We rent out walking, talking characters for exhibitions and shop openings, and we build and repair them ourselves. The next one is a parcel come to life: brown-paper look, bow tie, animated face on a screen, two legs, no arms. It should visibly walk on its legs, turn on the spot, listen for a wake phrase and answer aloud. We'd build two a year. Please keep parts and materials to about $1,000 each.

It works indoors on flat, hard hall floors. A metre in a minute is fast enough, and a quarter turn should take under 20 seconds. The picture has to be at least 190 x 140 mm so people can read the expression from a few metres. It travels standing in a case that measures 700 mm high, 400 wide and 270 deep inside, and one person lifts it out, so 3.5 kg at most. We already have chargers for 7.4 V packs. Plan on an average draw of 25 W and give me an hour per pack, with a pack change that needs no tools. Staff will stop it in a hurry, so the controls have to take a 20 N push, and it mustn't fall over when the power goes.

We have printers, a laser cutter, a small mill and lathe, a bandsaw, welding gear, a sewing table and an electronics bench. Outside we can call on sheet-metal, casting, moulding, machining and circuit-board firms, plus the usual hobby and industrial suppliers.

**Design reasoning**

## What walking asks for

I size for the full 3.5 kg, or 34 N. The worst leg case is all of it on one bent leg. The worst pelvis case is the same weight on one hip, 87 mm from the middle: 34.3 × 0.087 = 3.0 N m of sideways bending. A 20 N push on the switch adds about 60% to both while it lasts.

Lifting a foot clear means shifting the weight over the other one, which needs roll axes at hips and ankles. The floors are flat, so I let the feet shuffle instead.

| Choice | Options | Decision |
|---|---|---|
| Gait | Roll axes at hips and ankles: ten servos. Driven wheels in the feet: simple, but the legs don't walk. Yaw at each hip and two pitch stages a leg: six servos | Six servos, shuffling |
| Keeping the sole level | A third pitch servo at each ankle, or two stacked parallelograms | Parallelograms; the ankle is passive |
| Leg drive | Servo directly on the pin, or through arm and rod | Arm and rod, 2:1 |
| Box | 3 mm plywood: about 0.46 m² × 3 mm × 650 kg/m³ = 0.9 kg. 1 mm card: about a third of a kilogram | Card, backed by one plywood arch |

## How it moves without lifting a foot

Each foot has rubber grips under its front and rear toes and an 8 mm ball castor in the outer toe, all at one level. Bending both stages of a leg by 16° shortens it by about 280 × (1 − cos 16°) = 11 mm. The body leans onto that foot's castor, 219 mm from the other foot's middle, so by about 3°. The grips, 45 mm inboard of the castor, rise about 2 mm. I expect roughly 1 mm after pin play and flex.

That millimetre matters. Rubber at friction 0.8 under half the weight, 174 mm from the turning hip, would need 0.8 × 17 × 0.174 = 2.4 N m; the pelvis servo stalls at 2.26. A clean castor at 0.05 needs about 0.2 N m.

Without slip, two steps make 2 × 174 × sin 10° + 4 × 280 × sin 2° = 100 mm in 3.6 s. A turning step makes 11.25° in 1.8 s, so a quarter turn takes eight steps and 14.4 s.

## Leg torque

Each stage has 140 mm between pins and bends by up to 20° in a turning step. It needs 34.3 × 0.14 × sin 20° = 1.64 N m. A standard 60 g servo gives 1.47 N m rated, so direct drive falls short. A 15 mm arm and a 70 mm rod, which pulls 30.5 mm behind the front pin, give 2.03:1 at mid-swing. At 95% efficiency that is 2.8 N m rated and 4.4 N m at stall, at about 148°/s.

The servo then supplies at most 0.85 N m, or 1.35 N m during a push on the switch. Its resettable fuse holds 1.1 A, about 1 N m continuously, so the fuse sets the real margin.

Lands on the connectors stop the links at 22°, before the arm reaches dead centre. There the ratio has grown to about 3:1, so a stalled servo presses a link's slot floor onto a land about 8 mm from the pin with 2.26 × 3 × 0.95 / 0.008 = 800 N. A 7 mm wall behind the floor takes this as a 17.5 mm beam at about 22 MPa, half of PETG's yield.

Hinges are 4 mm steel pins, pressed into the links at 3.97 mm and running in connector bores reamed to 4.05 mm. Front and rear pins are 42 mm apart.

## Hips that spare the servo

A servo's output shouldn't carry the body. Each hip turns on a 20 mm spigot in two 6804 bearings, and the spline floats axially in its horn. With bearing centres 7 mm apart, 3.0 N m gives about 430 N on each, against a static rating above 2 kN. The spigot bends at 3000 / 785 mm³ = 4 MPa.

## A deck behind the face

A 10.2 inch tablet gives a lit area of about 207 × 155 mm and brings its own case and electronics. It stands ahead of a 6 mm plywood deck and reaches below it. This keeps the box 230 mm deep and puts the tablet's power button within reach through the leg opening.

The deck carries hips, boards, battery and speaker. On its narrowest loaded line, through the right hip's opening, about 95 mm of wood remains, so 3.0 N m gives 6 × 3000 / (95 × 6²) = 5 MPa.

The main switch and a park button lie in a well in the top. A 4 mm plywood arch under them takes the 20 N push: 20 × 322 / 4 = 1.6 N m on a 17 mm deep rail, about 8 MPa.

## Making two a year

At this volume the $1,000 leaves nothing for moulds. It also speaks for plain hobby servos, which don't report their position.

| Pieces | Material | Process and what it asks |
|---|---|---|
| Shell, wrap, hatch, screen frame, bow tie | Card | Cut flat; the box parts are folded and glued |
| Deck, arch | Plywood | Laser cut; deck screw holes drilled |
| Links, connectors, rods | PETG | Printed lying down so loads follow the layers; pivots reamed |
| Feet | PETG | Printed sole down; grips and castor rim seat on the bed face |
| Hip carriers and housings | PETG | Printed with stock on the bearing seats, then machined |
| Cradles, clips, board carriers, tray, bearing retainers, small holders | PETG | Printed; most are held by tapping screws |
| Toe grips | Natural rubber | Cut from sheet |
| Spacer, cushions, pads | Foam | Cut from sheet |
| Rail and power boards | FR4 | Etched and soldered |

The main bought parts are the servos, tablet, single-board computer, PWM driver, two converters, USB sound card, speaker, microphone, battery, bearings, castors and fasteners.

## Power and leads

A 7.4 V, 4 Ah pack feeds a 30 A fuse and the main switch, then one converter for the servos at 6 V and one for the computer at 5.1 V. The leg leads hang in a slack loop, pass a bushing in the deck and are tied above it, so a pull doesn't reach the plugs. The switch leads are tied along the arch.

## Assembly and service

1. Hip housings with bearings go under the deck, then carriers, horns and pelvis servos.
2. Boards are screwed to their carriers on the bench and mounted, followed by battery and tablet.
3. The arch goes on with its switch already wired.
4. Legs are pinned on from the top down.
5. The box slides on from the front, and the hatch closes the back.

For a new pack, staff undo four thumb screws, a hook-and-loop strap and one plug.

## Check against the brief

- **Case, 700 × 400 × 270 mm:** met; about 604 × 356 × 231 mm over screw heads and tape.
- **Mass, 3.5 kg:** to be weighed. The budget was 2.7 kg; the pieces add up to nearer 3.1 kg before wires with partly filled prints, but to about 3.4 kg with solid ones, so the infill has to be fixed first.
- **Picture, 190 × 140 mm:** met; about 207 × 155 mm.
- **A metre in a minute:** to be tested; 36 s without slip.
- **Quarter turn in 20 s:** to be tested; 14.4 s without slip.
- **An hour at 25 W from 7.4 V:** to be tested; the full charge gives 7.4 × 4 / 25 = 1.2 h, but the robot parks itself at 7.0 V, before the pack is empty.
- **Pack change without tools:** met; thumb screws, strap and plug open by hand.
- **20 N push:** met for the arch's strength, at 8 MPa where plywood on edge bears over 20; balance under the push is to be tested.
- **Standing when power goes:** not met. The servos have no brakes, so the legs can fold as far as the lands. That can carry the hips 280 × sin 22° = 105 mm forward, past toes that reach 70 mm. The short stride keeps the feet under the weight only while the servos hold, and the park button straightens the legs before shutdown. Before release, each leg stage must get a spring that holds it upright without power, tested by switching off in mid-step with a 20 N push down on the switch. Its strength and its anchorage have to be worked out: with weight and push on one leg it must beat (34.3 + 20) × 0.14 × sin 20° = 2.6 N m, while the servo's fuse holds only about 1 × 2.03 × 0.95 = 1.9 N m for bending the leg against it. The model doesn't have these springs.
- **Wake phrase and speech:** to be tested in a noisy hall; microphone and speaker both face down.
- **$1,000:** not costed; the parts list must be priced before release. Hobby servos, six axes, card and printed parts serve it.
- **Two a year:** met; no piece needs tooling.
- **Visible walking:** open; the knees bend but no foot leaves the floor, so the buyer has to say whether a shuffle will do.
- **Parcel look:** met; brown card, bow tie, two legs, no arms.
- **Existing chargers:** to be asked; they must suit a two-cell lithium polymer pack with an XT60 plug.

These weak spots stay open. A dirty castor drags and can make the standing foot spin, so castors need regular cleaning. Carpet is out. Nothing measures heading, so turns are trimmed on each floor. Whether staff can take on the cleaning and trimming is a question for the buyer. The first step from standing may drag: with the feet splayed by 18°, the front grip's corner lies only 15 mm inboard of the castor and rises 15 × sin 3° = 0.8 mm, less about 1 mm of play and flex. The starting pose must therefore set the feet nearer parallel.

With toes that reach 53 mm it would tip at roughly 8.5° fore or aft standing, and at about 4° in mid-step. That I don't accept among visitors, since floor-standing appliances are usually tested at 10°. So the front and rear toes reach 70 mm, for about 8.5 × 70 / 53 = 11° standing. Mid-step stays well below 10°, at about 4 × 70 / 53 = 5°, so it may walk only where a barrier keeps visitors out of reach. The buyer hasn't agreed to that yet; without a barrier, the toes or the gait must change until it stands 10° in mid-step too.

design.py (build123d, millimetres) builds the pieces and their assembly, and ends with product, the parts list, where each made piece names the folder of its shop programs. Its other words: bodies: what moves as one, the first standing still; joins: how the copies of a body hold; joints: a tree, each at 0 in the pose drawn; loops: pins that close a linkage; cables: drawn only; order: each copy with the way it comes from, and how far; show: about six seconds of the product at work; yearly: how many are made in a year; spec: the ratings, loads, sizes and flows of such a product; drives: what moves each axis; balances: it walks, flies, swims or balances. Part 1 of 3:

FILE: design.py
"""Free-roaming animatronic: a board box with a screen face on two parallelogram legs, moved by six servos."""

import math
from collections import namedtuple

from build123d import *


# Box
BOX_W, BOX_H, BOX_Z = 350, 352, 250  # over the wrap; underside above the floor
BOX_D = 230
BOARD, PAPER = 1, 0.5
FOLD_R, WINDOW_FOLD_R = 1.5, 1  # inside
GLUE_TAB, GLUE_LINE, WRAP_LAP = 15, 0.1, 22
SEAM_X, SEAM_GAP = -112, 0.4  # where the two sheets of the wrap meet
OPENING_W, OPENING_H, OPENING_UP = 270, 208, 12  # in the face; its middle above the face's
SPACER_T, SPACER_RIM = 5, 11
FRAME_T = 1.5
SCREEN_W, SCREEN_H, SCREEN_UP = 212, 157, 6.5
BOW_W, BOW_H, BOW_KNOT, BOW_WAIST, BOW_DOWN = 78, 28, 16, 11, 131
TAPE_T, BOW_TAPE, BROW_TAPE, BROW_AT = 0.1, (102, 48), (68, 54), (-17, 145)  # clear tape over the bow tie and above the opening
LEG_GAP_W, LEG_GAP_R, FLOOR_LIP = 286, 10, 47  # opening for the legs in the underside
HATCH_FLAP, HATCH_SILL, HATCH_SCREW_UP = 30, 42, 150  # its upper screws above the face's middle
HATCH_PAD, HATCH_BOSS = (30, 16, 2), (9, 9)  # glued behind each upper screw
THUMB_HEAD, THUMB_L, THUMB_GROOVES = (12, 2.5), 10, 34  # DIN 653 M3
VENT_L, VENT_W, VENT_PITCH, VENT_COUNT, VENT_UP = 50, 5, 14, 11, 115
SOUND_HOLE, MIC_BACK = 3, 24  # in the underside, behind the face

# Legs
HIP_X, TOE_OUT = 87, 9  # pelvis axes from the middle; degrees
LINK_W, LINK_T, LINK_PINS, LINK_END, LINK_R = 48, 10, 140, 6, 2
SLOT_W, SLOT_DEEP, TONGUE_W = 17.5, 15, 17
SKIN, RIB, REAR_POCKETS = 2, 3, (2, 3)  # the links are ribbed channels from behind
STOP_BACK = 7  # wall behind a front link's slot floor, which meets the lands first
PIN_SPAN = 42  # front pin to rear pin
ANKLE_Z, KNEE_PINS = 32, 20
PIN_D, PIN_L = 4, 45
KNURL_D, KNURL_L, KNURL_TEETH = 4.15, 10, 24  # at the pin's outer end
PRESS_BORE, RUN_BORE = 3.97, 4.05  # reamed
PIN_WALL = 5.5  # connector beyond its pins
STOP_WALL, STOP_RAMP = 6.5, 1  # lands between the links; a slot's floor meets them at 22 degrees, 6 short of the crank's dead centre
NOSE_OUT, NOSE_TOP, NOSE_H, NOSE_R = 7, 15, 21, 1.5  # of the knee
DOWEL_D, DOWEL_L, DOWEL_X, DOWEL_BORE = 3, 30, 14, 3.1  # across the seam
CRADLE_ROOT, CRADLE_BACK, CRADLE_R = 45, 33, 5  # half lengths of the servo cradle
CRADLE_LEAD = 3  # lets the servo's lead out past the rear link
SERVO_Y, SERVO_OUT = 15.5, 12.5  # output behind the pins; case beyond the link's side
CRANK, ROD_EYE, ROD_W, ROD_T = 15, 9, 8, 5.6
ANKLE_NOSE, ANKLE_TOP, ANKLE_UNDER, PEG_T, PEG_Z = 7, 6, 4.5, 12, 10
FOOT_D, FOOT_RIM_D, FOOT_RIM, FOOT_TOP_D, FOOT_TOP = 72, 68, 16.5, 59, 19
CONE_D, CONE_TOP_D, CONE_TOP = 45, 26, 24
SOLE_GROOVE = (9, 32, 13)  # inner and outer radius, depth
TOE_REACH, OUTER_TOE, TOE_TIP, TOE_ROOT = 71, 54, 15, 28  # the front and rear toe are longer than the outer one, against tipping
SOLE_T, SOLE_REACH, GRIP_W, GRIP_L = 3, 70, 13, 12  # rubber grips under the front and rear toe; they keep the rim off the floor up to 6 degrees of lean
CASTOR_X, CASTOR_BALL, CASTOR_CUP, CASTOR_RIM, CASTOR_R = 45, 8, (13, 7), (15.5, 1), 1.5  # ball castor in the outer toe, level with the grips
PAD_W, PAD_L, PAD_T = 10, 18, 1
EDGE, PLAY = 0.5, 0.3  # lead-ins and bed edges; room round what is pushed into a print
SWING = 20  # of each driven axis, to either side
TRIM = 1.5  # lean of all stages that puts the weight over the middle of the feet; it tips at 11 degrees fore or aft standing, and at about 5 in mid-step
BEND, STRIDE, STEER = 16, 2, 10  # degrees in a step: both stages of the rolling leg; each leg and each pelvis to either side
TOE_IN = 4  # degrees of each foot in a step, so that the body's lean lifts the rolling foot's leading grip clear
TURN_BEND, TURN = 18.5, 90 / 16  # degrees in a turning step: both stages of the rolling leg; each pelvis to either side
CHANGE_TIME, ROLL_TIME = 0.8, 1  # seconds to change feet, and to roll one along

# Standard servo, 40 x 20 with a 25-tooth spline; heights from the underside of its ears
SERVO_L, SERVO_W, SERVO_UP, SERVO_DOWN, SERVO_AXIS = 40.4, 20, 10, 26.7, 10.1
SERVO_EARS, EAR_T, EAR_HOLE, EAR_PITCH = 54.5, 2.5, 4.4, (49.5, 10)
SERVO_SKIRT, SERVO_BASE, SERVO_LEAD = 5, 6, 22.7
COLLAR_D, COLLAR_TOP, SPLINE_D, SPLINE_TOP, SPLINE_TEETH = 13, 11.6, 5.9, 15.4, 25
HORN_Z, ARM_HUB, ARM_TIP = 12.1, 11, 8
DISC_D, DISC_T, DISC_HUB, DISC_PCD, DISC_FLOOR = 23, 2.5, 8.2, 14, 2.1
SERVO_RATED, SERVO_PEAK, SERVO_SPEED = 1.47, 2.26, 300  # N m, N m, degrees a second
CORE = 1.3  # one wire of its flat lead

# Pelvis
BEARING_BORE, BEARING_D, BEARING_W = 20, 32, 7  # 6804
INNER_SHOULDER, OUTER_SHOULDER = 23.5, 29
SPIGOT_UP = 16  # bearings above the hip pins
SERVO_POCKET, SPLINE_FLOAT = 9.6, 0.4  # the spline floats in its horn, so that the bearings carry the weight
BARREL_D, LOBE_D, HOUSING_SCREWS, HOUSING_TAIL, RETAINER_T = 40, 8.5, 38, (41, 13), 2.4
PLATE_W, PLATE_FRONT, PLATE_BACK, PLATE_T, PLATE_CORNER = 342, -86, 107, 6, 26
LEAD_Y, LEAD_HOLE, BUSH_BORE, BUSH_RIM = -8, 16, 12.7, (18.3, 1.6)  # snap bushing for the legs' leads
BUNDLE_D, TIE_W, TIE_T, TIE_HEAD = 6.6, 4.8, 1.3, 6
PLATE_WINDOWS = [(-47, -52, 52, 38), (47, -53, 52, 42), (128, -43, 40, 20), (-8, 22, 60, 20), (-138, 12, 28, 72),  # the first lies under the computer's memory card
                 (-128, 80, 40, 28), (-68, 80, 56, 26), (14, 76, 46, 34), (102, 76, 46, 34), (148, 56, 22, 22)]  # x, y, width, depth; 12 of wood or more lies between two

# Fasteners
PILOT, CLEAR, PILOT_DEEP = 3, 4, 11.5  # for 3.5 mm tapping screws
SMALL_PILOT, SMALL_CLEAR = 2.5, 3.2  # for 2.9 mm tapping screws
BOARD_HOLE, BOARD_PILOT, PCB = 2.7, 1.8, 1.6  # for 2.2 mm tapping screws
INSERT_L, WASHER_T = 6, 0.8
FOOT_INSERT_HOLE, FOOT_INSERT_L = 5.6, 8.1  # M4 heat-set insert, 6.3 over its knurl
SHOULDER_L, ANCHOR_L, SHOULDER_THREAD = 6, 25, 7  # shoulder screws in the servo's arm and through the connector
ANCHOR_OUT = 0.2  # the long shoulder stands out of the connector's inner face, so that its nut clamps steel and not the print

# Inside the box
TABLET_W, TABLET_H, TABLET_T, TABLET_R, GLASS_T = 250.6, 174.1, 7.5, 12, 1  # 10.2 inch tablet
GLASS_Y, HOLDER_X, HOLDER_T, HOLDER_FOOT = -104, 87, 10, 60
LIP_T, LIP_L, HOOK_T, SPINE_T, TABLET_PLAY = 2.4, 6, 4, 8, 1.5
CLIP_T, CLIP_LEG, CLIP_DOWN = 3, 17, 10  # the clip's leg, and its screw below the tablet's upper edge
BUTTON, BUTTON_DOWN = (0.8, 10, 2.2), 68  # the tablet lies port to the left, so that its power button hangs below the plate, where a hand reaches it through the legs' opening
VOLUME_BUTTONS = (25, 37)  # on its lower edge, from the right end
HOOK_RELIEF, SEAT_L = 2, 10  # the hook passes under those buttons, and the tablet stands on a seat to the left of it
CUSHION_T, CUSHION_GAP, CUSHION_L = 3, 2, 120
HOLDER_SCREWS, STOP_SCREWS, STOP_W = (29, 52), (26, 38), 12  # behind the glass
BOSS_H = 13  # of what takes a screw from below the plate
BLOCK_W, BLOCK_L, BLOCK_SCREWS, BLOCK_Y = 18, 30, [(-12, -9), (-12, 9)], (-38, 92)
ARCH_T, ARCH_LEG, ARCH_RAIL, ARCH_R, ARCH_SCREW = 4, 12, 15, 28, 6.5  # it backs the box's sides and top, and carries the switch; its screws from the wall
ARCH_DIP, ARCH_NOTCH = (30, 70, 60), (54, 43)  # under the switch: half widths below and above, and depth; width and depth
TIE_SLOT, TIE_WEB, LEG_TIES, RAIL_TIE_X = 4, 4, (75, 120, 165), -110  # the switch's and the button's leads are tied along the arch's inner edge
ARCH_TIE, ARCH_TIE_HEAD = (2.5, 1), (5, 4.7, 3.6)
AWG12, AWG14, AWG18 = 3.2, 2.8, 2  # over the insulation
BATTERY, BATTERY_AT, PACK_PLAY, PACK_PADS = (138, 43, 17), (58, 76), 1.5, 16  # room on each side; foam strips from the middle
TRAY_WALL, TRAY_H, TRAY_SCREWS, TRAY_LEAD_IN = 1.8, 21, [(-77, -14), (77, 14)], 0.8
LEAD_NOTCH, FINGER_NOTCH, TRAY_SILL = 16, 100, 9  # in the tray's end wall and in its long walls; the height that they leave
STRAP_W, STRAP_T, STRAP_SLOT = 20, 1.2, 4.5
SWITCH_X, SWITCH_RIM, SWITCH_CUT, SWITCH_DEEP = -10, (31, 25, 2.2), (28.7, 22), 17
SWITCH_TABS, TAB_L, TAB_W, TAB_T, ROCKER_TILT = (0, 10), 9, 6.3, 0.8, 8
FLAG_UP, FLAG_BACK = 12, 2  # where the lead leaves a flag receptacle, from the tab's tip
WELL, WELL_WALL, PANEL_H, PANEL_T = (58, 38), 2, 11, 2.4  # main switch and park button lie in a well in the top, above the feet
PANEL_W, PANEL_EAR, PANEL_SCREW_X, TOP_SCREW_X = 110, 10, 39, 49
PARK_X, PARK_SEAT, PARK_SEAT_W = 18, 6, 18  # the button stands higher than the rocker, so that a finger meets it first
PARK_D, PARK_HEAD, PARK_CAP, PARK_NUT, PARK_TRAVEL = 12, (14, 1.5), (9, 2), (14, 3), 1.5  # panel push button, M12 x 0.75
PARK_THREAD, PARK_DEEP, PARK_TAB, PARK_POLES = 12, 18, (0.5, 2.2, 5), 5
SUPPLY_AT, SUPPLY, SUPPLY_HOLES = (-68, 80), (76, 48), [(x, y) for x in (-34, 34) for y in (-20, 20)]  # power board
SUPPLY_LUGS = [(x, y) for x in (-29, 29) for y in (-20, 20)]  # its carrier is screwed down beside each post, against the pull of plugs and fuses
SUPPLY_BATTERY, SUPPLY_SWITCH, SUPPLY_SERVOS, SUPPLY_COMPUTER = (29, 6), (-11, 12), (-28, 6), (-12, -17.5)  # its sockets
SUPPLY_SENSE, SUPPLY_BUTTON, SUPPLY_FUSES = (25, -18), (28.8, -8.5), [(11, 12), (-12, -7)]  # main fuse, and the computer's
FUSE_BODY, FUSE_TOP, FUSE_BLADE, FUSE_PITCH = (20, 6, 10), (19, 5, 12), (5.2, 0.65, 6.5), 9.3  # ATO blade fuse and its holder
FUSE_PINS, FUSE_HOLE, FUSE_PEG = [(x, y) for x in (-6.4, -2.9, 2.9, 6.4) for y in (-1.25, 1.25)], 1.4, 2.4
PI_AT, PI, PI_HOLES = (-12, -52), (85, 56), [(x, y) for x in (-39, 19) for y in (-24.5, 24.5)]  # Raspberry Pi, 58 x 49
PI_HEADER, USB_X, USB_Y, USB_Z = (-10, 24.5), 44.5, (1, 19), 13
PI_COLUMNS, KEY_PINS = 20, (20, 25)  # two spare ground pins are cut off and their ways blanked, so that the plug goes on in one place only
SD_CARD, SD_OUT = (15, 11, 1), 2.5  # microSD, under the edge opposite the ports
USB_SHELL, USB_GRIP, TABLET_GRIP, SOUND_CARD = (12, 12, 4.5), (24, 16, 8), (14, 8, 5), (40, 17, 9)
SPEAKER_PLUG, MIC_PLUG, AUDIO_AT, AUDIO_SUNK = (4.5, 5.8, 7), (3.5, 4.5, 6.5), (34, 4), 5  # JST PH and ZH, in the sound card's top
DRIVER_AT, DRIVER, DRIVER_HOLES = (50, 16), (25.4, 62), [(x, y) for x in (-9.5, 9.5) for y in (-28, 28)]  # PCA9685 module
CHANNEL_X, BUS_Y, CHANNELS = -5.5, 29, (9, 0, 1, 4, 5, 8)  # its row of signal holes, its bus rows; channels in the order of the rail's sockets
BUS_ROW, BUS_WAYS = ("GND", "OE", "SCL", "SDA", "VCC", "V+"), 5  # the module's bus holes from +x; the header takes the first five
CHANNEL_PAIRS, PIN_HOLE, PIN_TAIL = (0, 4, 8), 1, 3  # a two-way header on the first two channels of three blocks
BUCK_AT, BUCK, BUCK_HOLES, BUCK_POLES = (-138, 28), (53, 60), [(x, y) for x in (-23, 23) for y in (-26.5, 26.5)], 9.5
SMALL_BUCK_AT, SMALL_BUCK, SMALL_BUCK_HOLES, SMALL_BUCK_PADS = (-126, -38), (54, 24), [(-20, -8.5), (20, 8.5)], (25, 4)
OUTLET_AT, OUTLET = (13, -3), (5.8, 13.2, 13.7)  # its upright USB-A socket
RAIL_AT, RAIL, RAIL_CORNER, RAIL_HOLES = (-8, 27), (80, 42), 3, [(x, y) for x in (-36, 36) for y in (-17, 17)]
RAIL_SERVOS = [(-18 + 9 * k, 0) for k in range(6)]
RAIL_INLET, RAIL_SIGNALS, RAIL_OUTLET = (-31, 0), (4.5, 15), (35.5, 0)
STANDOFF, STANDOFF_D, BAR_W, BAR_T, LUG_D, LUG_H = 9, 6, 3, 4, 7, 7.5  # the boards' carriers: posts, the bars between them, lugs for screws from below
PITCH, SOCKET_H, PLUG_H = 2.54, 3.2, 12.8
HEADER_H, HEADER_BASE, CRIMP_H = 8.5, 2.5, 14
XT30, XT30_POLES, XT30_PIN, XT30_HOLE = (5.2, 10.2, 7), 5, 2, 1.8
XT60, XT60_POLES, XT60_NOSE = (16, 15.6, 8.2), 7.2, (7, 13.6, 6.2)
XT60_HOLE, XT60_FOOT = 4.5, 8.5  # in the board; the female socket below its nose
HEADER_PIN, TABLET_PORT, CONTACT_GRIP = 0.64, (7, 6.7, 1.5), 0.03  # a socket's springs stand in by CONTACT_GRIP
SPEAKER_AT, SPEAKER_W, SPEAKER_CUT, SPEAKER_PITCH, SPEAKER_BOWL, SPEAKER_STEEL = (138, 14), 40, 37, 33, 8, 0.8
MAGNET_D, MAGNET_H = 30, 10
MIC_D, MIC_H, SLEEVE_D, SLEEVE_BORE, SLEEVE_T = 9.7, 4.5, 19, 6.5, 5

# Worked out
LINK_L = LINK_PINS + 2 * LINK_END
FRONT_Y, REAR_Y = -PIN_SPAN / 2, PIN_SPAN / 2
KNEE_Z = ANKLE_Z + LINK_PINS + KNEE_PINS / 2
HIP_Z = KNEE_Z + KNEE_PINS / 2 + LINK_PINS
ROD_Y, ROD_L = FRONT_Y + SERVO_Y + CRANK, LINK_PINS / 2
ANCHOR_SEAT, ROD_EYE_T = TONGUE_W / 2 + ANCHOR_OUT, ROD_T + ANCHOR_L - ANCHOR_OUT - TONGUE_W - SHOULDER_L
GEARING, EFFICIENCY = (SERVO_Y + CRANK) / CRANK, 0.95  # of arm and rod, at mid-swing where the ratio is least
EAR_X = LINK_W / 2 + SERVO_OUT - SERVO_DOWN
ARM_TOP = EAR_X + TONGUE_W / 2
SERVO_MID = SERVO_AXIS - SERVO_L / 2
EAR_HOLES = [(SERVO_MID + u * EAR_PITCH[0] / 2, v * EAR_PITCH[1] / 2) for u in (-1, 1) for v in (-1, 1)]
BEARING_Z = HIP_Z + SPIGOT_UP
HOUSING_H = 2 * BEARING_W + DISC_FLOOR + SPLINE_FLOAT + SPLINE_TOP - EAR_T
HOUSING_HOLES = [(u * HOUSING_SCREWS / 2, v * HOUSING_SCREWS / 2) for u in (-1, 1) for v in (-1, 1)]
HOUSING_PILOTS = HOUSING_HOLES + [(v, -u) for u, v in EAR_HOLES]
DISC_HOLES = [(u * DISC_PCD / math.sqrt(8), v * DISC_PCD / math.sqrt(8)) for u in (-1, 1) for v in (-1, 1)]
SPEAKER_HOLES = [(u * SPEAKER_PITCH / 2, v * SPEAKER_PITCH / 2) for u in (-1, 1) for v in (-1, 1)]
PLATE_Z = BEARING_Z + HOUSING_H
DECK_Z = PLATE_Z + PLATE_T
MODULE_Z = DECK_Z + STANDOFF
FACE_Z = BOX_Z + BOX_H / 2
SCREEN_Z = FACE_Z + SCREEN_UP
WALL_X, WALL_Z = BOX_W / 2 - PAPER - BOARD, BOX_H / 2 - PAPER - BOARD  # inner faces of the shell
SHELL_LEG = BOX_D - PAPER - BOARD - FOLD_R
SHELL_SCREW_UP = DECK_Z + BOSS_H / 2 - FACE_Z
TOP_Z = FACE_Z + WALL_Z
ARCH_Y = BLOCK_Y[0] + (BLOCK_L + ARCH_T) / 2
TOP_SCREW_Y = ARCH_Y - (ARCH_T + PANEL_EAR) / 2
POCKET = (BATTERY[0] + 2 * PACK_PLAY, BATTERY[1] + 2 * PACK_PLAY)
PACK_UP, TRAY_Y = TRAY_WALL + CUSHION_GAP, POCKET[1] / 2 + TRAY_WALL
SPINE_BACK = TABLET_T + CUSHION_GAP + SPINE_T
ARCH_X, ARCH_H = WALL_X - EDGE, TOP_Z - DECK_Z
HATCH_SCREWS = (SHELL_SCREW_UP, HATCH_SCREW_UP)
SIDE_SCREWS = [(BLOCK_Y[0], SHELL_SCREW_UP), *[(BLOCK_Y[1], up) for up in HATCH_SCREWS]]  # y, and height above the face's middle
SIDES = (-1, 1)
ANKLE_BORES = [(FRONT_Y, 0), (REAR_Y, 0)]
CARRIER_ANCHOR, KNEE_ANCHOR = (ROD_Y, 0), (ROD_Y, -KNEE_PINS / 2)  # seats of the rods' shoulder screws
KNEE_BORES = [(y, end * KNEE_PINS / 2) for y in (FRONT_Y, REAR_Y) for end in SIDES]
STAGES = [(side, z) for side in SIDES for z in (HIP_Z - ROD_L, ANKLE_Z + ROD_L)]  # side and mid-height of each parallelogram
UP, DOWN = (Align.CENTER, Align.CENTER, Align.MIN), (Align.CENTER, Align.CENTER, Align.MAX)


def spots(at, pattern):
    return [(at[0] + x, at[1] + y) for x, y in pattern]


BLOCKS = [(side, side * (WALL_X - inset), y) for side in SIDES for y, inset in zip(BLOCK_Y, (0, BOARD))]  # the hatch's flaps lie on the rear ones
STOP_X = (TABLET_W + TABLET_PLAY + STOP_W) / 2
HIP_SCREWS = [spot for side in SIDES for spot in spots((side * HIP_X, 0), HOUSING_HOLES)]
UNDER_SCREWS = ([(side * HOLDER_X, GLASS_Y + y) for side in SIDES for y in HOLDER_SCREWS] + [(side * STOP_X, GLASS_Y + y) for side in SIDES for y in STOP_SCREWS]
                + [(x + side * u, y + v) for side, x, y in BLOCKS for u, v in BLOCK_SCREWS] + spots(BATTERY_AT, TRAY_SCREWS))
ARCH_SCREWS = [(side * x, z) for x, z in ((PANEL_SCREW_X, TOP_Z - PANEL_H / 2), (WALL_X - ARCH_SCREW, DECK_Z + BOSS_H / 2)) for side in SIDES]


def midway(a, b):
    return (a[0] + b[0]) / 2, (a[1] + b[1]) / 2


ARCH_EDGE = [(ARCH_X - ARCH_LEG, 0), (ARCH_X - ARCH_LEG, ARCH_H - ARCH_RAIL), (ARCH_DIP[1], ARCH_H - ARCH_RAIL), (ARCH_DIP[0], ARCH_H - ARCH_DIP[2])]  # half its opening
DIP_X, DIP_Z = midway(*ARCH_EDGE[2:])
DIP_SLOPE = math.degrees(math.atan2(ARCH_DIP[2] - ARCH_RAIL, ARCH_DIP[1] - ARCH_DIP[0]))
ARCH_TIES = [*[Location((ARCH_LEG - ARCH_X, z), 0) for z in LEG_TIES], Location((RAIL_TIE_X, ARCH_H - ARCH_RAIL), -90),
             Location((-DIP_X, DIP_Z), -90 - DIP_SLOPE)]  # on that edge: x into the opening, y toward the switch

Carrier = namedtuple("Carrier", "posts lugs bars pegs", defaults=[()])  # places on the plate; each bar is a line through some of them
PI_POSTS, RAIL_POSTS, DRIVER_POSTS = spots(PI_AT, PI_HOLES), spots(RAIL_AT, RAIL_HOLES), spots(DRIVER_AT, DRIVER_HOLES)
BUCK_POSTS, SMALL_POSTS, SUPPLY_POSTS = spots(BUCK_AT, BUCK_HOLES), spots(SMALL_BUCK_AT, SMALL_BUCK_HOLES), spots(SUPPLY_AT, SUPPLY_HOLES)
CONTROL = Carrier(PI_POSTS + RAIL_POSTS + DRIVER_POSTS[:2] + DRIVER_POSTS[3:],
                  [midway(PI_POSTS[1], RAIL_POSTS[0]), midway(*PI_POSTS[2:]), midway(*RAIL_POSTS[1::2]), midway(*DRIVER_POSTS[2:])],
                  [[*PI_POSTS[:2], *RAIL_POSTS[:2], DRIVER_POSTS[3], DRIVER_POSTS[2], DRIVER_POSTS[0], PI_POSTS[3], PI_POSTS[2], PI_POSTS[0]],
                   [RAIL_POSTS[3], RAIL_POSTS[2], DRIVER_POSTS[0]]],
                  DRIVER_POSTS[2:3])  # a peg where the bus header leaves no room for a screw's head
POWER = Carrier(BUCK_POSTS + SMALL_POSTS + SUPPLY_POSTS,
                [SMALL_BUCK_AT, midway(*BUCK_POSTS[:2]), midway(*BUCK_POSTS[2:]), *spots(SUPPLY_AT, SUPPLY_LUGS)],
                [SMALL_POSTS, [SMALL_BUCK_AT, BUCK_POSTS[2], *BUCK_POSTS[:2], BUCK_POSTS[3], *SUPPLY_POSTS[:2], SUPPLY_POSTS[3]], BUCK_POSTS[2:], SUPPLY_POSTS[::2]])


# ---------------------------------------------------------------- box: x right, y up, z toward the viewer, the face at z = 0

Fold = namedtuple("Fold", "start end radius leg spread tapers", defaults=(0, (0, 0)))  # the sheet lies left of start to end


def flap(edge, length, thick, radius, leg, spread=0, tapers=(0, 0)):
    """A square fold and its flap. edge: a plane on the inner face, in the middle of the fold's start; x along it, y outward."""
    half = length / 2 + spread
    with BuildPart() as folded:
        with BuildSketch(Plane.YZ):
            with Locations((0, radius)):
                Circle(radius + thick)
                Circle(radius, mode=Mode.SUBTRACT)
                Rectangle(radius + thick, radius + thick, align=(Align.MIN, Align.MAX), mode=Mode.INTERSECT)
        extrude(amount=length / 2, both=True)
        with BuildSketch(Plane.XZ.offset(-radius)):
            Polygon((-half, radius), (half, radius), (half - tapers[1], radius + leg), (tapers[0] - half, radius + leg), align=None)
        extrude(amount=-thick)
    return edge.location * folded.part


def flaps(folds, thick):
    """The flaps of a face that lies between z = -thick and 0, folded away from the viewer."""
    lines = [(Vector(fold.start), Vector(fold.end), fold) for fold in folds]
    return [flap(Plane((a + b) / 2 - Vector(0, 0, thick), b - a, (0, 0, -1)), (b - a).length, thick, *fold[2:]) for a, b, fold in lines]


def four_folds(half_w, half_h, across, upright, legs, spread=0):
    """Top, bottom, right and left fold of a face; across and upright are their half lengths."""
    return [Fold((across, half_h), (-across, half_h), FOLD_R, legs[0], spread), Fold((-across, -half_h), (across, -half_h), FOLD_R, legs[1], spread),
            Fold((half_w, -upright), (half_w, upright), FOLD_R, legs[2]), Fold((-half_w, upright), (-half_w, -upright), FOLD_R, legs[2])]


FLAT_X, FLAT_Y = WALL_X - FOLD_R, WALL_Z - FOLD_R  # where the face's folds start
TAB_Y = FLAT_Y - BOARD - GLUE_LINE  # where the glue tabs' folds start
HOLE_W, HOLE_H = OPENING_W + 2 * (PAPER + WINDOW_FOLD_R), OPENING_H + 2 * (PAPER + WINDOW_FOLD_R)
SHELL_FOLDS = four_folds(FLAT_X, FLAT_Y, FLAT_X, TAB_Y, [SHELL_LEG] * 3, spread=2)
HATCH_FOLDS = four_folds(FLAT_X - BOARD, TAB_Y, FLAT_X - GLUE_TAB - 2, TAB_Y - 3, (GLUE_TAB, HATCH_SILL, HATCH_FLAP))


def wrap_folds(side):
    """Folds of the wrap's sheet on that side of the seam: three round the box, three into the opening."""
    seam, relief = SEAM_X + side * SEAM_GAP / 2, 2.5
    x, inner, top, low = side * FLAT_X, side * HOLE_W / 2, OPENING_UP + HOLE_H / 2, OPENING_UP - HOLE_H / 2
    outer, window = (FOLD_R + BOARD, WRAP_LAP), (WINDOW_FOLD_R, SPACER_T, 0)
    folds = [Fold((x, FLAT_Y), (seam, FLAT_Y), *outer), Fold((seam, -FLAT_Y), (x, -FLAT_Y), *outer), Fold((x, -FLAT_Y), (x, FLAT_Y), *outer),
             Fold((seam, top), (inner - side * relief, top), *window, (0, SPACER_T)), Fold((inner - side * relief, low), (seam, low), *window, (SPACER_T, 0)),
             Fold((inner, top - relief), (inner, low + relief), *window, (SPACER_T, SPACER_T))]
    return folds if side > 0 else [fold._replace(start=fold.end, end=fold.start, tapers=fold.tapers[::-1]) for fold in folds]


def wrap_face(side):
    seam = SEAM_X + side * SEAM_GAP / 2
    with BuildSketch() as face:
        with Locations(((seam + side * FLAT_X) / 2, 0)):
            Rectangle(abs(side * FLAT_X - seam), 2 * FLAT_Y)
        with Locations((0, OPENING_UP)):
            Rectangle(HOLE_W, HOLE_H, mode=Mode.SUBTRACT)
    return face.sketch


def shell_face():
    with BuildSketch() as face:
        Rectangle(2 * FLAT_X, 2 * FLAT_Y)
        with Locations((0, OPENING_UP)):
            Rectangle(HOLE_W, HOLE_H, mode=Mode.SUBTRACT)
    return face.sketch


def hatch_face():
    with BuildSketch() as face:
        Rectangle(2 * (FLAT_X - BOARD), 2 * TAB_Y)
        with Locations((0, VENT_UP)):
            with GridLocations(VENT_PITCH, 0, VENT_COUNT, 1):
                SlotOverall(VENT_L, VENT_W, rotation=90, mode=Mode.SUBTRACT)
    return face.sketch


def bow_outline():
    x, y, knot, waist = BOW_W / 2, BOW_H / 2, BOW_KNOT / 2, BOW_WAIST / 2
    with BuildSketch() as bow:
        with BuildLine():
            SagittaArc((-knot, waist), (knot, waist), 2)
            SagittaArc((knot, waist), (x - 2.5, y), 1.5)
            SagittaArc((x - 2.5, y), (x - 2.5, -y), 2.5)
            SagittaArc((x - 2.5, -y), (knot, -waist), 1.5)
            SagittaArc((knot, -waist), (-knot, -waist), 2)
            SagittaArc((-knot, -waist), (2.5 - x, -y), 1.5)
            SagittaArc((2.5 - x, -y), (2.5 - x, y), 2.5)
            SagittaArc((2.5 - x, y), (-knot, waist), 1.5)
        make_face()
    return bow.sketch


def make_box_shell():
    with BuildPart() as shell:
        extrude(shell_face(), amount=-BOARD)
        add(flaps(SHELL_FOLDS, BOARD))
        for u in SIDES:  # glue tabs of the side walls
            for v in SIDES:
                edge = Plane((u * WALL_X, v * TAB_Y, -BOARD - FOLD_R - SHELL_LEG / 2), (0, 0, u * v), (-u, 0, 0))
                add(flap(edge, SHELL_LEG, BOARD, FOLD_R, GLUE_TAB))
        with BuildSketch(Plane.XZ.offset(WALL_Z)):
            with Locations((0, PAPER - FLOOR_LIP)):
                RectangleRounded(LEG_GAP_W, BOX_D, LEG_GAP_R, align=(Align.CENTER, Align.MAX))
            with Locations((0, PAPER - MIC_BACK)):
                Circle(SOUND_HOLE / 2)
        extrude(amount=BOARD, mode=Mode.SUBTRACT)
        with BuildSketch(Plane.XZ.offset(-WALL_Z)):  # the switch's well and the screws into its panel
            with Locations((0, PAPER - BOX_D / 2 - ARCH_Y)):
                RectangleRounded(*WELL, 2)
            with Locations(*[(side * TOP_SCREW_X, PAPER - BOX_D / 2 - TOP_SCREW_Y) for side in SIDES]):
                Circle(CLEAR / 2)
        extrude(amount=-BOARD, mode=Mode.SUBTRACT)
        with BuildSketch(Plane.YZ):  # screws into the wall blocks and the hatch's pads
            with Locations(*[(up, PAPER - BOX_D / 2 - y) for y, up in SIDE_SCREWS]):
                Circle(CLEAR / 2)
        extrude(amount=BOX_W, both=True, mode=Mode.SUBTRACT)
    return shell.part


def wrap(side):
    with BuildPart() as sheet:
        extrude(wrap_face(side), amount=-PAPER)
        add(flaps(wrap_folds(side), PAPER))
    return sheet.part


def make_face_wrap():
    return wrap(1)


def make_wrap_strip():
    return wrap(-1)


def make_rear_hatch():
    with BuildPart() as hatch:
        extrude(hatch_face(), amount=-BOARD)
        add(flaps(HATCH_FOLDS, BOARD))
        with BuildSketch(Plane.YZ):
            with Locations(*[(up, BLOCK_Y[1] - BOX_D / 2) for up in HATCH_SCREWS]):
                Circle(CLEAR / 2)
        extrude(amount=BOX_W, both=True, mode=Mode.SUBTRACT)
    return hatch.part


def make_hatch_pad():
    """Its face, z = 0, is glued inside the hatch's flap."""
    with BuildPart() as pad:
        with BuildSketch():
            RectangleRounded(*HATCH_PAD[:2], 3)
        extrude(amount=-HATCH_PAD[2])
        Cylinder(HATCH_BOSS[0] / 2, HATCH_BOSS[1], align=DOWN)
        Hole(2)  # M3 insert
    return pad.part


def make_frame_spacer():
    with BuildPart() as spacer:
        with BuildSketch():
            RectangleRounded(OPENING_W + 2 * SPACER_RIM, OPENING_H + 2 * SPACER_RIM, 3)
            Rectangle(OPENING_W + 2 * PAPER, OPENING_H + 2 * PAPER, mode=Mode.SUBTRACT)
        extrude(amount=SPACER_T)
    return spacer.part


def make_screen_frame():
    with BuildPart() as frame:
        with BuildSketch():
            RectangleRounded(OPENING_W + 2 * SPACER_RIM, OPENING_H + 2 * SPACER_RIM, 3)
            with Locations((0, SCREEN_UP - OPENING_UP)):
                Rectangle(SCREEN_W, SCREEN_H, mode=Mode.SUBTRACT)
        extrude(amount=FRAME_T)
    return frame.part


def make_bow_tie():
    with BuildPart() as bow:
        extrude(bow_outline(), amount=PAPER, dir=(0, 0, 1))
    return bow.part


def make_bow_tape():
    """Clear tape, rubbed down round the bow tie."""
    with BuildPart() as tape:
        Box(*BOW_TAPE, TAPE_T, align=UP)
        with BuildSketch():
            add(bow_outline())
            offset(amount=2 * TAPE_T)
        extrude(amount=PAPER + TAPE_T, dir=(0, 0, 1))
        add(make_bow_tie(), mode=Mode.SUBTRACT)
    return tape.part


def make_brow_tape():
    with BuildPart() as tape:
        Box(*BROW_TAPE, TAPE_T, align=UP)
    return tape.part


# ---------------------------------------------------------------- legs: x across, y back, z up

def pin_bore(diameter, width):
    """A reamed bore along x, with a lead-in at both mouths."""
    r, half = diameter / 2, width / 2
    with BuildPart() as bore:
        with BuildSketch():
            Polygon((-half, 0), (half, 0), (half, r + EDGE), (half - EDGE, r), (EDGE - half, r), (-half, r + EDGE), align=None)
        revolve(axis=Axis.X)
    return bore.part


def link_bar(low, high):
    """A link from z = low to high, forked where it reaches an end."""
    ends = [end for end in SIDES if end * LINK_L / 2 in (low, high)]
    with BuildPart() as bar:
        with BuildSketch(Plane.XZ):
            with Locations((0, (low + high) / 2)):
                Rectangle(LINK_W, high - low)
            with Locations(*[(0, end * LINK_L / 2) for end in ends]):
                Rectangle(SLOT_W, 2 * SLOT_DEEP, mode=Mode.SUBTRACT)
        extrude(amount=LINK_T / 2, both=True)
        mouths = [e for e in bar.edges().filter_by(Axis.Y) if abs(e.center().Z) > LINK_PINS / 2]
        chamfer(mouths, EDGE)
        chamfer(bar.faces().sort_by(Axis.Y)[0].edges(), EDGE)
        with BuildSketch(Plane.YZ):  # the ears' ends are rounded
            RectangleRounded(LINK_T, LINK_L, LINK_R)
        extrude(amount=LINK_W, both=True, mode=Mode.INTERSECT)
        with Locations(*[(0, 0, end * LINK_PINS / 2) for end in ends]):
            add(pin_bore(PRESS_BORE, LINK_W), mode=Mode.SUBTRACT)
    return bar.part


def link_half(end):
    """Half a front link, from the seam at z = 0, with its block of the servo cradle."""
    near, back = SERVO_MID + end * (SERVO_L / 2 + PLAY), SERVO_Y + SERVO_W / 2
    with BuildPart() as half:
        add(link_bar(*sorted((0, end * LINK_L / 2))))
        with BuildSketch(Plane.YZ.offset(EAR_X)) as block:
            outline = [(LINK_T / 2, near), (back, near), (back, SERVO_MID + end * CRADLE_BACK), (LINK_T / 2, SERVO_MID + end * CRADLE_ROOT)]
            Polygon(*outline[::end], align=None)
            fillet(block.vertices().sort_by_distance(outline[2])[0], CRADLE_R)
            chamfer(block.vertices().sort_by_distance(outline[1])[0], CRADLE_LEAD)
        extrude(amount=LINK_W / 2 - EAR_X)
        with BuildSketch(Plane.YZ.offset(EAR_X)):
            with Locations(*[(SERVO_Y + v, u) for u, v in EAR_HOLES if u * end > 0]):
                Circle(PILOT / 2)
        extrude(amount=PILOT_DEEP, mode=Mode.SUBTRACT)
        with BuildSketch(Plane.XZ.offset(-LINK_T / 2)):
            low, high = DOWEL_L / 2 + RIB, LINK_L / 2 - SLOT_DEEP - STOP_BACK
            with Locations((RIB - LINK_W / 2, end * (low + high) / 2)):
                RectangleRounded(LINK_W / 2 + EAR_X - RIB - 1, high - low, 2, align=(Align.MIN, Align.CENTER))
        extrude(amount=LINK_T - SKIN, mode=Mode.SUBTRACT)
        with Locations(*[Location((side * DOWEL_X, 0, 0), (90 + 90 * end, 0, 0)) for side in SIDES]):
            CounterSinkHole(DOWEL_BORE / 2, DOWEL_BORE / 2 + EDGE, DOWEL_L / 2 + EDGE, 90)
    return half.part


def make_front_link_head():
    return link_half(1)


def make_front_link_tail():
    return link_half(-1)


def make_rear_link():
    across, along = (LINK_W - 2 * RIB + SKIN) / REAR_POCKETS[0], (LINK_L - 2 * (SLOT_DEEP + RIB) + SKIN) / REAR_POCKETS[1]
    with BuildPart() as link:
        add(link_bar(-LINK_L / 2, LINK_L / 2))
        with BuildSketch(Plane.XZ.offset(-LINK_T / 2)):
            with GridLocations(across, along, *REAR_POCKETS):
                RectangleRounded(across - SKIN, along - SKIN, 2)
        extrude(amount=LINK_T - SKIN, mode=Mode.SUBTRACT)
    return link.part


def tongue(outline, bores, anchor=None, nose=()):
    """A connector of that side outline, with its reamed bores, the seat of a rod's shoulder screw, and the corners of its nose rounded."""
    with BuildPart() as block:
        with BuildSketch(Plane.YZ) as side:
            Polygon(*outline, align=None)
            for corner in nose:
                fillet(side.vertices().sort_by_distance(corner)[0], NOSE_R)
        extrude(amount=TONGUE_W / 2, both=True)
        chamfer([e for face in block.faces().filter_by(Axis.X) for e in face.edges()], EDGE)
        with Locations(*[(0, y, z) for y, z in bores]):
            add(pin_bore(RUN_BORE, TONGUE_W), mode=Mode.SUBTRACT)
        if anchor:
            with Locations((0, *anchor)):
                add(pin_bore(PRESS_BORE, TONGUE_W), mode=Mode.SUBTRACT)
    return block.part


def land(pins, wall, end):
    """The end stop between the links, above (end = 1) or below the pins at that height, on an edge that lies wall beyond them."""
    y, edge, top = end * (REAR_Y - PIN_WALL), pins + end * wall, pins + end * STOP_WALL
    return [(y, edge), (y - end * STOP_RAMP, top), (end * STOP_RAMP - y, top), (-y, edge)]


def make_knee_connector():
    y, z, nose = REAR_Y + LINK_T / 2, KNEE_PINS / 2 + PIN_WALL, FRONT_Y - LINK_T / 2 - NOSE_OUT
    tip = [(nose, NOSE_TOP), (nose, NOSE_TOP - NOSE_H)]
    outline = [(-y, -z), *land(-KNEE_PINS / 2, PIN_WALL, -1), (y, -z), (y, z), *land(KNEE_PINS / 2, PIN_WALL, 1), (-y, z), *tip, (-y, NOSE_TOP - NOSE_H)]
    return tongue(outline, KNEE_BORES, KNEE_ANCHOR, tip)


def make_ankle_connector():
    front, back, low, tip = FRONT_Y - PEG_T / 2, FRONT_Y + PEG_T / 2, PEG_Z - ANKLE_Z, (FRONT_Y - ANKLE_NOSE, ANKLE_TOP)
    outline = [(front, low), (back, low), (back, CONE_TOP + EDGE - ANKLE_Z), (back + PEG_T, -ANKLE_UNDER), (REAR_Y + PIN_WALL, -ANKLE_UNDER),
               (REAR_Y + PIN_WALL, ANKLE_TOP), *land(0, ANKLE_TOP, 1), tip, (FRONT_Y - ANKLE_NOSE, -ANKLE_UNDER), (front, -ANKLE_UNDER)]
    with BuildPart() as ankle:
        add(tongue(outline, ANKLE_BORES, nose=[tip]))
        with Locations((0, FRONT_Y, low)):  # M4 insert
            Hole(FOOT_INSERT_HOLE / 2, FOOT_INSERT_L + 2)
    return ankle.part


def make_foot():
    """The floor lies on z = 0, under the grips and the castor's ball."""
    root = math.sqrt(FOOT_RIM_D ** 2 - TOE_ROOT ** 2) / 2 - 1.5
    with BuildPart() as foot:
        with BuildSketch(Plane.XY.offset(SOLE_T)):
            for count, start, reach in ((2, 90, TOE_REACH), (1, 0, OUTER_TOE)):  # front and rear toe, then the outer one
                with PolarLocations(0, count, start):
                    Polygon((root, -TOE_ROOT / 2), (reach, -TOE_TIP / 2), (reach, TOE_TIP / 2), (root, TOE_ROOT / 2), align=None)
        extrude(amount=FOOT_RIM - EDGE - SOLE_T)
        chamfer(foot.edges().group_by(Axis.Z)[0], EDGE)
        with BuildSketch(Plane.XZ):
            Polygon((0, SOLE_T), (FOOT_D / 2 - EDGE, SOLE_T), (FOOT_D / 2, SOLE_T + EDGE), (FOOT_RIM_D / 2, FOOT_RIM), (FOOT_TOP_D / 2, FOOT_TOP), (CONE_D / 2, FOOT_TOP),
                    (CONE_TOP_D / 2, CONE_TOP), (0, CONE_TOP), align=None)
        revolve(axis=Axis.Z)
        with BuildSketch(Plane.XZ):
            inner, outer, deep = SOLE_GROOVE
            Polygon((inner, SOLE_T), (outer, SOLE_T), ((inner + outer) / 2, SOLE_T + deep), align=None)
        revolve(axis=Axis.Z, mode=Mode.SUBTRACT)
        with Locations((0, 0, PEG_Z)):  # socket for the ankle's peg
            Box(TONGUE_W + PLAY, PEG_T + PLAY, CONE_TOP, align=UP, mode=Mode.SUBTRACT)
        chamfer(foot.faces().sort_by(Axis.Z)[-1].inner_wires()[0].edges(), EDGE)
        with Locations(Location((0, 0, SOLE_T + EDGE), (180, 0, 0))):  # ISO 10642 M4
            CounterSinkHole(2.25, 4.5, PEG_Z, 90)
        with Locations((CASTOR_X, 0, SOLE_T)):  # pocket for the castor, whose rim bears on the sole
            r, deep = (CASTOR_CUP[0] + PLAY) / 2, CASTOR_CUP[1] - 1
            Cylinder(r, deep, align=UP, mode=Mode.SUBTRACT)
            Cone(r + PLAY, r, PLAY, align=UP, mode=Mode.SUBTRACT)
            with Locations((0, 0, deep)):
                Cone(r, r - 2, 2, align=UP, mode=Mode.SUBTRACT)
    return foot.part


def make_toe_grip():
    with BuildPart() as grip:
        with BuildSketch():
            RectangleRounded(GRIP_W, GRIP_L, 0.5)
        extrude(amount=SOLE_T)
    return grip.part


def make_toe_castor():
    """The floor lies on z = 0."""
    with BuildPart() as cup:
        with Locations((0, 0, SOLE_T)):
            Cylinder(CASTOR_CUP[0] / 2, CASTOR_CUP[1], align=UP)
            fillet(cup.edges().sort_by(Axis.Z)[-1], CASTOR_R)
            Cylinder(CASTOR_RIM[0] / 2, CASTOR_RIM[1], align=DOWN)
        with Locations((0, 0, CASTOR_BALL / 2)):
            Sphere(CASTOR_BALL / 2 + 0.05, mode=Mode.SUBTRACT)
    return cup.part


def make_toe_ball():
    with BuildPart() as ball:
        with Locations((0, 0, CASTOR_BALL / 2)):
            Sphere(CASTOR_BALL / 2)
    return ball.part


def make_drive_rod():
    """Its upper eye is longer, to fill the shoulder that stands out of the connector."""
    with BuildPart() as rod:
        with BuildSketch():
            Rectangle(ROD_L, ROD_W, align=(Align.MIN, Align.CENTER))
            with Locations((0, 0), (ROD_L, 0)):
                Circle(ROD_EYE / 2)
        extrude(amount=ROD_T)
        chamfer([e for face in rod.faces().filter_by(Axis.Z) for e in face.edges()], PLAY)
        with Locations((ROD_L, 0, 0)):
            Cylinder(ROD_W / 2, ROD_EYE_T, align=UP)
        for x, thick in ((0, ROD_T), (ROD_L, ROD_EYE_T)):
            with Locations(Location((x, 0, thick / 2), (0, 90, 0))):
                add(pin_bore(RUN_BORE, thick), mode=Mode.SUBTRACT)
    return rod.part


def make_pin_pad():
    with BuildPart() as pad:
        with BuildSketch():
            RectangleRounded(PAD_L, PAD_W, 0.5)
        extrude(amount=PAD_T)
    return pad.part


# ---------------------------------------------------------------- pelvis

def make_hip_carrier():
    y, top, r, collar = REAR_Y + PIN_WALL, SPIGOT_UP + 2 * BEARING_W, BEARING_BORE / 2, INNER_SHOULDER / 2
    outline = [(-y, -STOP_WALL), (y, -STOP_WALL), (y, 7), (18, 8), (10, 12), (-10, 12), (-18, 8), (-y, 7)]
    with BuildPart() as carrier:
        add(tongue(outline, ANKLE_BORES, CARRIER_ANCHOR))
        with BuildSketch(Plane.XZ):
            Polygon((0, 5), (collar - 5, 5), (collar, 11), (collar, SPIGOT_UP), (r, SPIGOT_UP), (r, top - EDGE), (r - EDGE, top), (0, top), align=None)
        revolve(axis=Axis.Z)
        with Locations(*[(x, y, top) for x, y in DISC_HOLES]):
            Hole(SMALL_PILOT / 2, PILOT_DEEP)
    return carrier.part


def housing_outline():
    with BuildSketch() as outline:
        Circle(BARREL_D / 2)
        for turn in (45, -45):
            SlotCenterToCenter(HOUSING_SCREWS * math.sqrt(2), LOBE_D, rotation=turn)
    return outline.sketch

def make_hip_housing():
    tail_l, tail_h = HOUSING_TAIL
    with BuildPart() as housing:
        extrude(housing_outline(), amount=HOUSING_H)
        with BuildSketch(Plane.XY.offset(HOUSING_H)):
            RectangleRounded(HOUSING_SCREWS, tail_l, 8, align=(Align.CENTER, Align.MIN))
        extrude(amount=-tail_h)
        with Locations(Rot(180, 0, 0)):
            CounterSinkHole(BEARING_D / 2, BEARING_D / 2 + EDGE, 2 * BEARING_W, 90)
        Hole(OUTER_SHOULDER / 2, 2 * BEARING_W + 0.6)
        Hole(DISC_D / 2 + EDGE)
        with Locations((0, -SERVO_MID, HOUSING_H)):
            Box(SERVO_W + 2 * PLAY, SERVO_L + 2 * PLAY, SERVO_POCKET, align=DOWN, mode=Mode.SUBTRACT)
        with Locations(*[(x, y, HOUSING_H) for x, y in HOUSING_PILOTS]):
            Hole(PILOT / 2, PILOT_DEEP)
        with Locations(*HOUSING_HOLES):
            Hole(SMALL_PILOT / 2, PILOT_DEEP)
    return housing.part


def make_bearing_retainer():
    with BuildPart() as retainer:
        with BuildSketch():
            add(housing_outline())
            Circle(OUTER_SHOULDER / 2, mode=Mode.SUBTRACT)
            with Locations(*HOUSING_HOLES):
                Circle(SMALL_CLEAR / 2, mode=Mode.SUBTRACT)
        extrude(amount=RETAINER_T)
    return retainer.part


def make_pelvis_plate():
    with BuildPart() as plate:
        with BuildSketch() as outline:
            with Locations((0, PLATE_FRONT)):
                Rectangle(PLATE_W, PLATE_BACK - PLATE_FRONT, align=(Align.CENTER, Align.MIN))
            chamfer(outline.vertices().group_by(Axis.Y)[0], PLATE_CORNER)
            fillet(outline.vertices(), 4)
            with Locations(*[(side * HIP_X, -SERVO_MID) for side in SIDES]):
                RectangleRounded(DISC_D + 1, SERVO_EARS + 2, 1, mode=Mode.SUBTRACT)
            with Locations((0, LEAD_Y)):
                Circle(LEAD_HOLE / 2, mode=Mode.SUBTRACT)
            for end, depth in zip(SIDES, (STRAP_SLOT, STRAP_W)):  # a slot and a notch for the battery's strap
                with Locations((BATTERY_AT[0], BATTERY_AT[1] + end * (BATTERY[1] + depth) / 2)):
                    RectangleRounded(STRAP_W + 2, depth, 1, mode=Mode.SUBTRACT)
            for x, y, width, depth in PLATE_WINDOWS:
                with Locations((x, y)):
                    RectangleRounded(width, depth, 4, mode=Mode.SUBTRACT)
            with Locations(SPEAKER_AT):
                Circle(SPEAKER_CUT / 2, mode=Mode.SUBTRACT)
            with Locations(*HIP_SCREWS, *UNDER_SCREWS):
                Circle(CLEAR / 2, mode=Mode.SUBTRACT)
            with Locations(*CONTROL.lugs, *POWER.lugs, *spots(SPEAKER_AT, SPEAKER_HOLES)):
                Circle(SMALL_CLEAR / 2, mode=Mode.SUBTRACT)
        extrude(amount=PLATE_T)
    return plate.part


# ---------------------------------------------------------------- holders on the plate

def make_box_arch():
    """Seen from the front, with the plate's top on y = 0."""
    with BuildPart() as arch:
        with BuildSketch() as outline:
            Rectangle(2 * ARCH_X, ARCH_H - PLAY, align=(Align.CENTER, Align.MIN))
            fillet(outline.vertices().group_by(Axis.Y)[-1], ARCH_R)
            with BuildSketch(mode=Mode.SUBTRACT) as opening:
                Polygon(*ARCH_EDGE, *[(-u, v) for u, v in ARCH_EDGE[::-1]], align=None)
                fillet([v for v in opening.vertices() if v.Y > 0], ARCH_R - ARCH_LEG + ARCH_T)
            with Locations((0, ARCH_H)):  # the switch panel rests on the step
                RectangleRounded(WELL[0] + 2 * (WELL_WALL + PLAY), 2 * PANEL_H, PLAY, mode=Mode.SUBTRACT)
                RectangleRounded(ARCH_NOTCH[0], 2 * ARCH_NOTCH[1], 6, mode=Mode.SUBTRACT)
            with Locations(*[(u, z - DECK_Z) for u, z in ARCH_SCREWS]):
                Circle(SMALL_CLEAR / 2, mode=Mode.SUBTRACT)
            with Locations(*[tie * Pos(-TIE_WEB - TIE_SLOT / 2, 0) for tie in ARCH_TIES]):
                RectangleRounded(TIE_SLOT, TIE_SLOT, EDGE, mode=Mode.SUBTRACT)
        extrude(amount=ARCH_T)
    return arch.part


def board_carrier(layout):
    """Posts for boards, joined by bars that stand on edge against the pull of plugs; x and y are the plate's."""
    with BuildPart() as frame:
        with BuildSketch():
            for bar in layout.bars:
                for a, b in zip(bar, bar[1:]):
                    with Locations(midway(a, b)):
                        Rectangle(math.dist(a, b), BAR_W, rotation=math.degrees(math.atan2(b[1] - a[1], b[0] - a[0])))
        extrude(amount=BAR_T)
        with Locations(*layout.posts):
            Cylinder(STANDOFF_D / 2, STANDOFF, align=UP)
            Hole(BOARD_PILOT / 2, STANDOFF)
        for spot in layout.pegs:
            with Locations(spot):
                Cylinder(STANDOFF_D / 2, STANDOFF, align=UP)
                Cylinder((BOARD_HOLE - PLAY) / 2, STANDOFF + PCB, align=UP)
        with Locations(*layout.lugs):
            Cylinder(LUG_D / 2, LUG_H, align=UP)
            Hole(SMALL_PILOT / 2, LUG_H)
    return frame.part


def make_control_carrier():
    return board_carrier(CONTROL)


def make_power_carrier():
    return board_carrier(POWER)


def make_display_cradle():
    """y from the glass, z from the screen's middle. The tablet is set into its hook from the front."""
    half, deck, spine = TABLET_H / 2, DECK_Z - SCREEN_Z, TABLET_T + CUSHION_GAP
    back, floor, low, lip, top = SPINE_BACK, -half - HOOK_RELIEF, -half - HOOK_RELIEF - HOOK_T, LIP_L - half, half - TABLET_PLAY
    with BuildPart() as cradle:
        with BuildSketch(Plane.YZ) as side:
            Polygon((-LIP_T, low), (back, low), (back, deck), (HOLDER_FOOT, deck), (HOLDER_FOOT, deck + BOSS_H), (back, deck + 65), (back, top), (spine, top),
                    (spine, floor), (0, floor), (0, lip - 2), (-1, lip), (-LIP_T, lip), align=None)
            fillet(side.vertices().group_by(Axis.Y)[0], 1.5)
            Polygon((back, deck + BOSS_H), (HOLDER_FOOT - 8, deck + BOSS_H), (back, deck + 55), align=None, mode=Mode.SUBTRACT)
        extrude(amount=HOLDER_T / 2, both=True)
        with BuildSketch(Plane.XZ):  # the seat
            x = -HOLDER_T / 2
            Polygon((x, low), (x, floor), (x - HOOK_RELIEF, -half), (x - SEAT_L, -half), (x - SEAT_L, low), align=None)
        extrude(amount=-spine)
        with Locations(*[(0, y, deck) for y in HOLDER_SCREWS]):
            Hole(PILOT / 2, PILOT_DEEP)
        with Locations(Location((0, back, half - CLIP_DOWN), (-90, 0, 0))):
            Hole(SMALL_PILOT / 2, SPINE_T)
    return cradle.part


def make_display_clip():
    """It slides down the cradle's back onto the tablet's upper edge, z = 0, and is screwed tight there; its slot takes up the print's shrinkage."""
    back = SPINE_BACK + CLIP_T
    with BuildPart() as clip:
        with BuildSketch(Plane.YZ) as side:
            Polygon((-LIP_T, -LIP_L), (-1, -LIP_L), (0, 2 - LIP_L), (0, 0), (SPINE_BACK, 0), (SPINE_BACK, -CLIP_LEG), (back, -CLIP_LEG), (back, HOOK_T), (-LIP_T, HOOK_T), align=None)
            fillet(side.vertices().group_by(Axis.Y)[-1], 1.5)
        extrude(amount=HOLDER_T / 2, both=True)
        with BuildSketch(Plane.XZ.offset(-back)):
            with Locations((0, -CLIP_DOWN)):
                SlotCenterToCenter(2 * TABLET_PLAY, SMALL_CLEAR, rotation=90)
        extrude(amount=CLIP_T, mode=Mode.SUBTRACT)
    return clip.part


def make_display_cushion():
    with BuildPart() as cushion:
        with BuildSketch():
            RectangleRounded(HOLDER_T, CUSHION_L, 1)
        extrude(amount=CUSHION_T)
    return cushion.part


def make_display_stop():
    with BuildPart() as stop:
        with BuildSketch():
            RectangleRounded(STOP_W, STOP_SCREWS[1] + STOP_W / 2, 2, align=(Align.CENTER, Align.MIN))
        extrude(amount=BOSS_H)
        with Locations(*[(0, y, 0) for y in STOP_SCREWS]):
            Hole(PILOT / 2, PILOT_DEEP)
    return stop.part


def make_wall_block():
    """The wall lies on x = 0."""
    with BuildPart() as block:
        Box(BLOCK_W, BLOCK_L, BOSS_H, align=(Align.MAX, Align.CENTER, Align.MIN))
        chamfer(block.edges().filter_by(Axis.Z), 1.5)
        with Locations(*BLOCK_SCREWS):
            Hole(PILOT / 2, PILOT_DEEP)
        with Locations(Location((0, 0, BOSS_H / 2), (0, 90, 0))):  # M3 insert
            Hole(2, INSERT_L + 2)
        with Locations(*[Location((-ARCH_SCREW, end * BLOCK_L / 2, BOSS_H / 2), (-90 * end, 0, 0)) for end in SIDES]):  # for the arch, at either end
            Hole(SMALL_PILOT / 2, PILOT_DEEP - 1.5)
    return block.part


def make_battery_tray():
    """Its corners are as high as the pack; between them, fingers reach the pack to lift it out."""
    length, width = POCKET
    with BuildPart() as tray:
        with BuildSketch():
            RectangleRounded(length + 2 * TRAY_WALL, 2 * TRAY_Y, 2)
        extrude(amount=TRAY_H)
        with Locations((0, 0, TRAY_WALL)):
            Box(length, width, TRAY_H, align=UP, mode=Mode.SUBTRACT)
        chamfer(tray.faces().sort_by(Axis.Z)[-1].inner_wires()[0].edges(), TRAY_LEAD_IN)
        with GridLocations(0, BATTERY[1] + STRAP_SLOT, 1, 2):  # the strap lies on the pack itself
            Box(STRAP_W + 2, STRAP_SLOT, TRAY_H, align=UP, mode=Mode.SUBTRACT)
        with Locations((-length / 2, 0, TRAY_SILL)):
            Box(2 * TRAY_WALL, LEAD_NOTCH, TRAY_H, align=UP, mode=Mode.SUBTRACT)
        with Locations((0, 0, TRAY_SILL)):
            Box(FINGER_NOTCH, 2 * TRAY_Y, TRAY_H, align=UP, mode=Mode.SUBTRACT)
        with Locations(*TRAY_SCREWS):
            Box(10, 10, BOSS_H, align=UP)
            Hole(PILOT / 2, PILOT_DEEP)
        with BuildSketch():
            with GridLocations(length / 2, 0, 2, 1):
                RectangleRounded(length / 2 - 10, 2 * PACK_PADS - HOLDER_T, 4)
        extrude(amount=TRAY_WALL, mode=Mode.SUBTRACT)
    return tray.part


def make_switch_panel():
    """A well whose rim, z = 0, bears the box's top; its ears lie against the arch, which stands on y = 0."""
    floor = PANEL_T - PANEL_H
    with BuildPart() as panel:
        with BuildSketch():
            RectangleRounded(WELL[0] + 2 * WELL_WALL, WELL[1] + 2 * WELL_WALL, 2 + WELL_WALL)
            with Locations((0, TOP_SCREW_Y - ARCH_Y)):
                RectangleRounded(PANEL_W, PANEL_EAR, 1.5)
        extrude(amount=-PANEL_H)
        with BuildSketch():
            RectangleRounded(*WELL, 2)
        extrude(amount=floor, mode=Mode.SUBTRACT)
        with Locations((PARK_X - PARK_SEAT_W / 2, 0, floor)):  # seat of the park button
            Box((WELL[0] + PARK_SEAT_W) / 2 - PARK_X, WELL[1], PARK_SEAT - PANEL_T, align=(Align.MIN, Align.CENTER, Align.MIN))
        with BuildSketch():
            with Locations((SWITCH_X, 0)):
                Rectangle(*SWITCH_CUT)
            with Locations((PARK_X, 0)):
                Circle((PARK_D + PLAY) / 2)
        extrude(amount=-PANEL_H, mode=Mode.SUBTRACT)
        with Locations(*[(side * TOP_SCREW_X, TOP_SCREW_Y - ARCH_Y) for side in SIDES]):  # M3 inserts
            Hole(2, INSERT_L + 2)
        with Locations(*[Location((side * PANEL_SCREW_X, -ARCH_T / 2, -PANEL_H / 2), (-90, 0, 0)) for side in SIDES]):
            Hole(SMALL_PILOT / 2, PANEL_EAR)
    return panel.part


def make_microphone_sleeve():
    with BuildPart() as sleeve:
        Cylinder(SLEEVE_D / 2, SLEEVE_T, align=UP)
        Hole(SLEEVE_BORE / 2)
    return sleeve.part


def make_rail_board():
    with BuildPart() as board:
        with BuildSketch():
            RectangleRounded(*RAIL, RAIL_CORNER)
            with Locations(*RAIL_HOLES):
                Circle(BOARD_HOLE / 2, mode=Mode.SUBTRACT)
            with Locations(RAIL_INLET):  # for the XT30's pins
                with GridLocations(0, XT30_POLES, 1, 2):
                    Circle(XT30_HOLE / 2, mode=Mode.SUBTRACT)
        extrude(amount=PCB)
    return board.part


def make_power_board():
    with BuildPart() as board:
        with BuildSketch():
            RectangleRounded(*SUPPLY, RAIL_CORNER)
            with Locations(*SUPPLY_HOLES):
                Circle(BOARD_HOLE / 2, mode=Mode.SUBTRACT)
            with Locations(Location(SUPPLY_BATTERY, 90), Location(SUPPLY_SWITCH, 0), Location(SUPPLY_SERVOS, 90)):
                with GridLocations(XT60_POLES, 0, 2, 1):
                    Circle(XT60_HOLE / 2, mode=Mode.SUBTRACT)
            with Locations(SUPPLY_COMPUTER):
                with GridLocations(XT30_POLES, 0, 2, 1):
                    Circle(XT30_HOLE / 2, mode=Mode.SUBTRACT)
            with Locations(*SUPPLY_FUSES):
                Circle(FUSE_PEG / 2, mode=Mode.SUBTRACT)
                with Locations(*FUSE_PINS):
                    Circle(FUSE_HOLE / 2, mode=Mode.SUBTRACT)
        extrude(amount=PCB)
    return board.part


# ---------------------------------------------------------------- bought: the servo and its horns

def servo_section():
    with BuildSketch() as section:
        with Locations((SERVO_MID, 0)):
            RectangleRounded(SERVO_L, SERVO_W, 1.2)
    return section.sketch


def serration(diameter, depth, count, level):
    turns = [(math.pi * k / count, diameter / 2 - depth * (k % 2)) for k in range(2 * count)]
    with BuildSketch(Plane.XY.offset(level)) as teeth:
        Polygon(*[(r * math.cos(a), r * math.sin(a)) for a, r in turns], align=None)
    return teeth.sketch


def spline():
    return serration(SPLINE_D, 0.3, SPLINE_TEETH, HORN_Z)
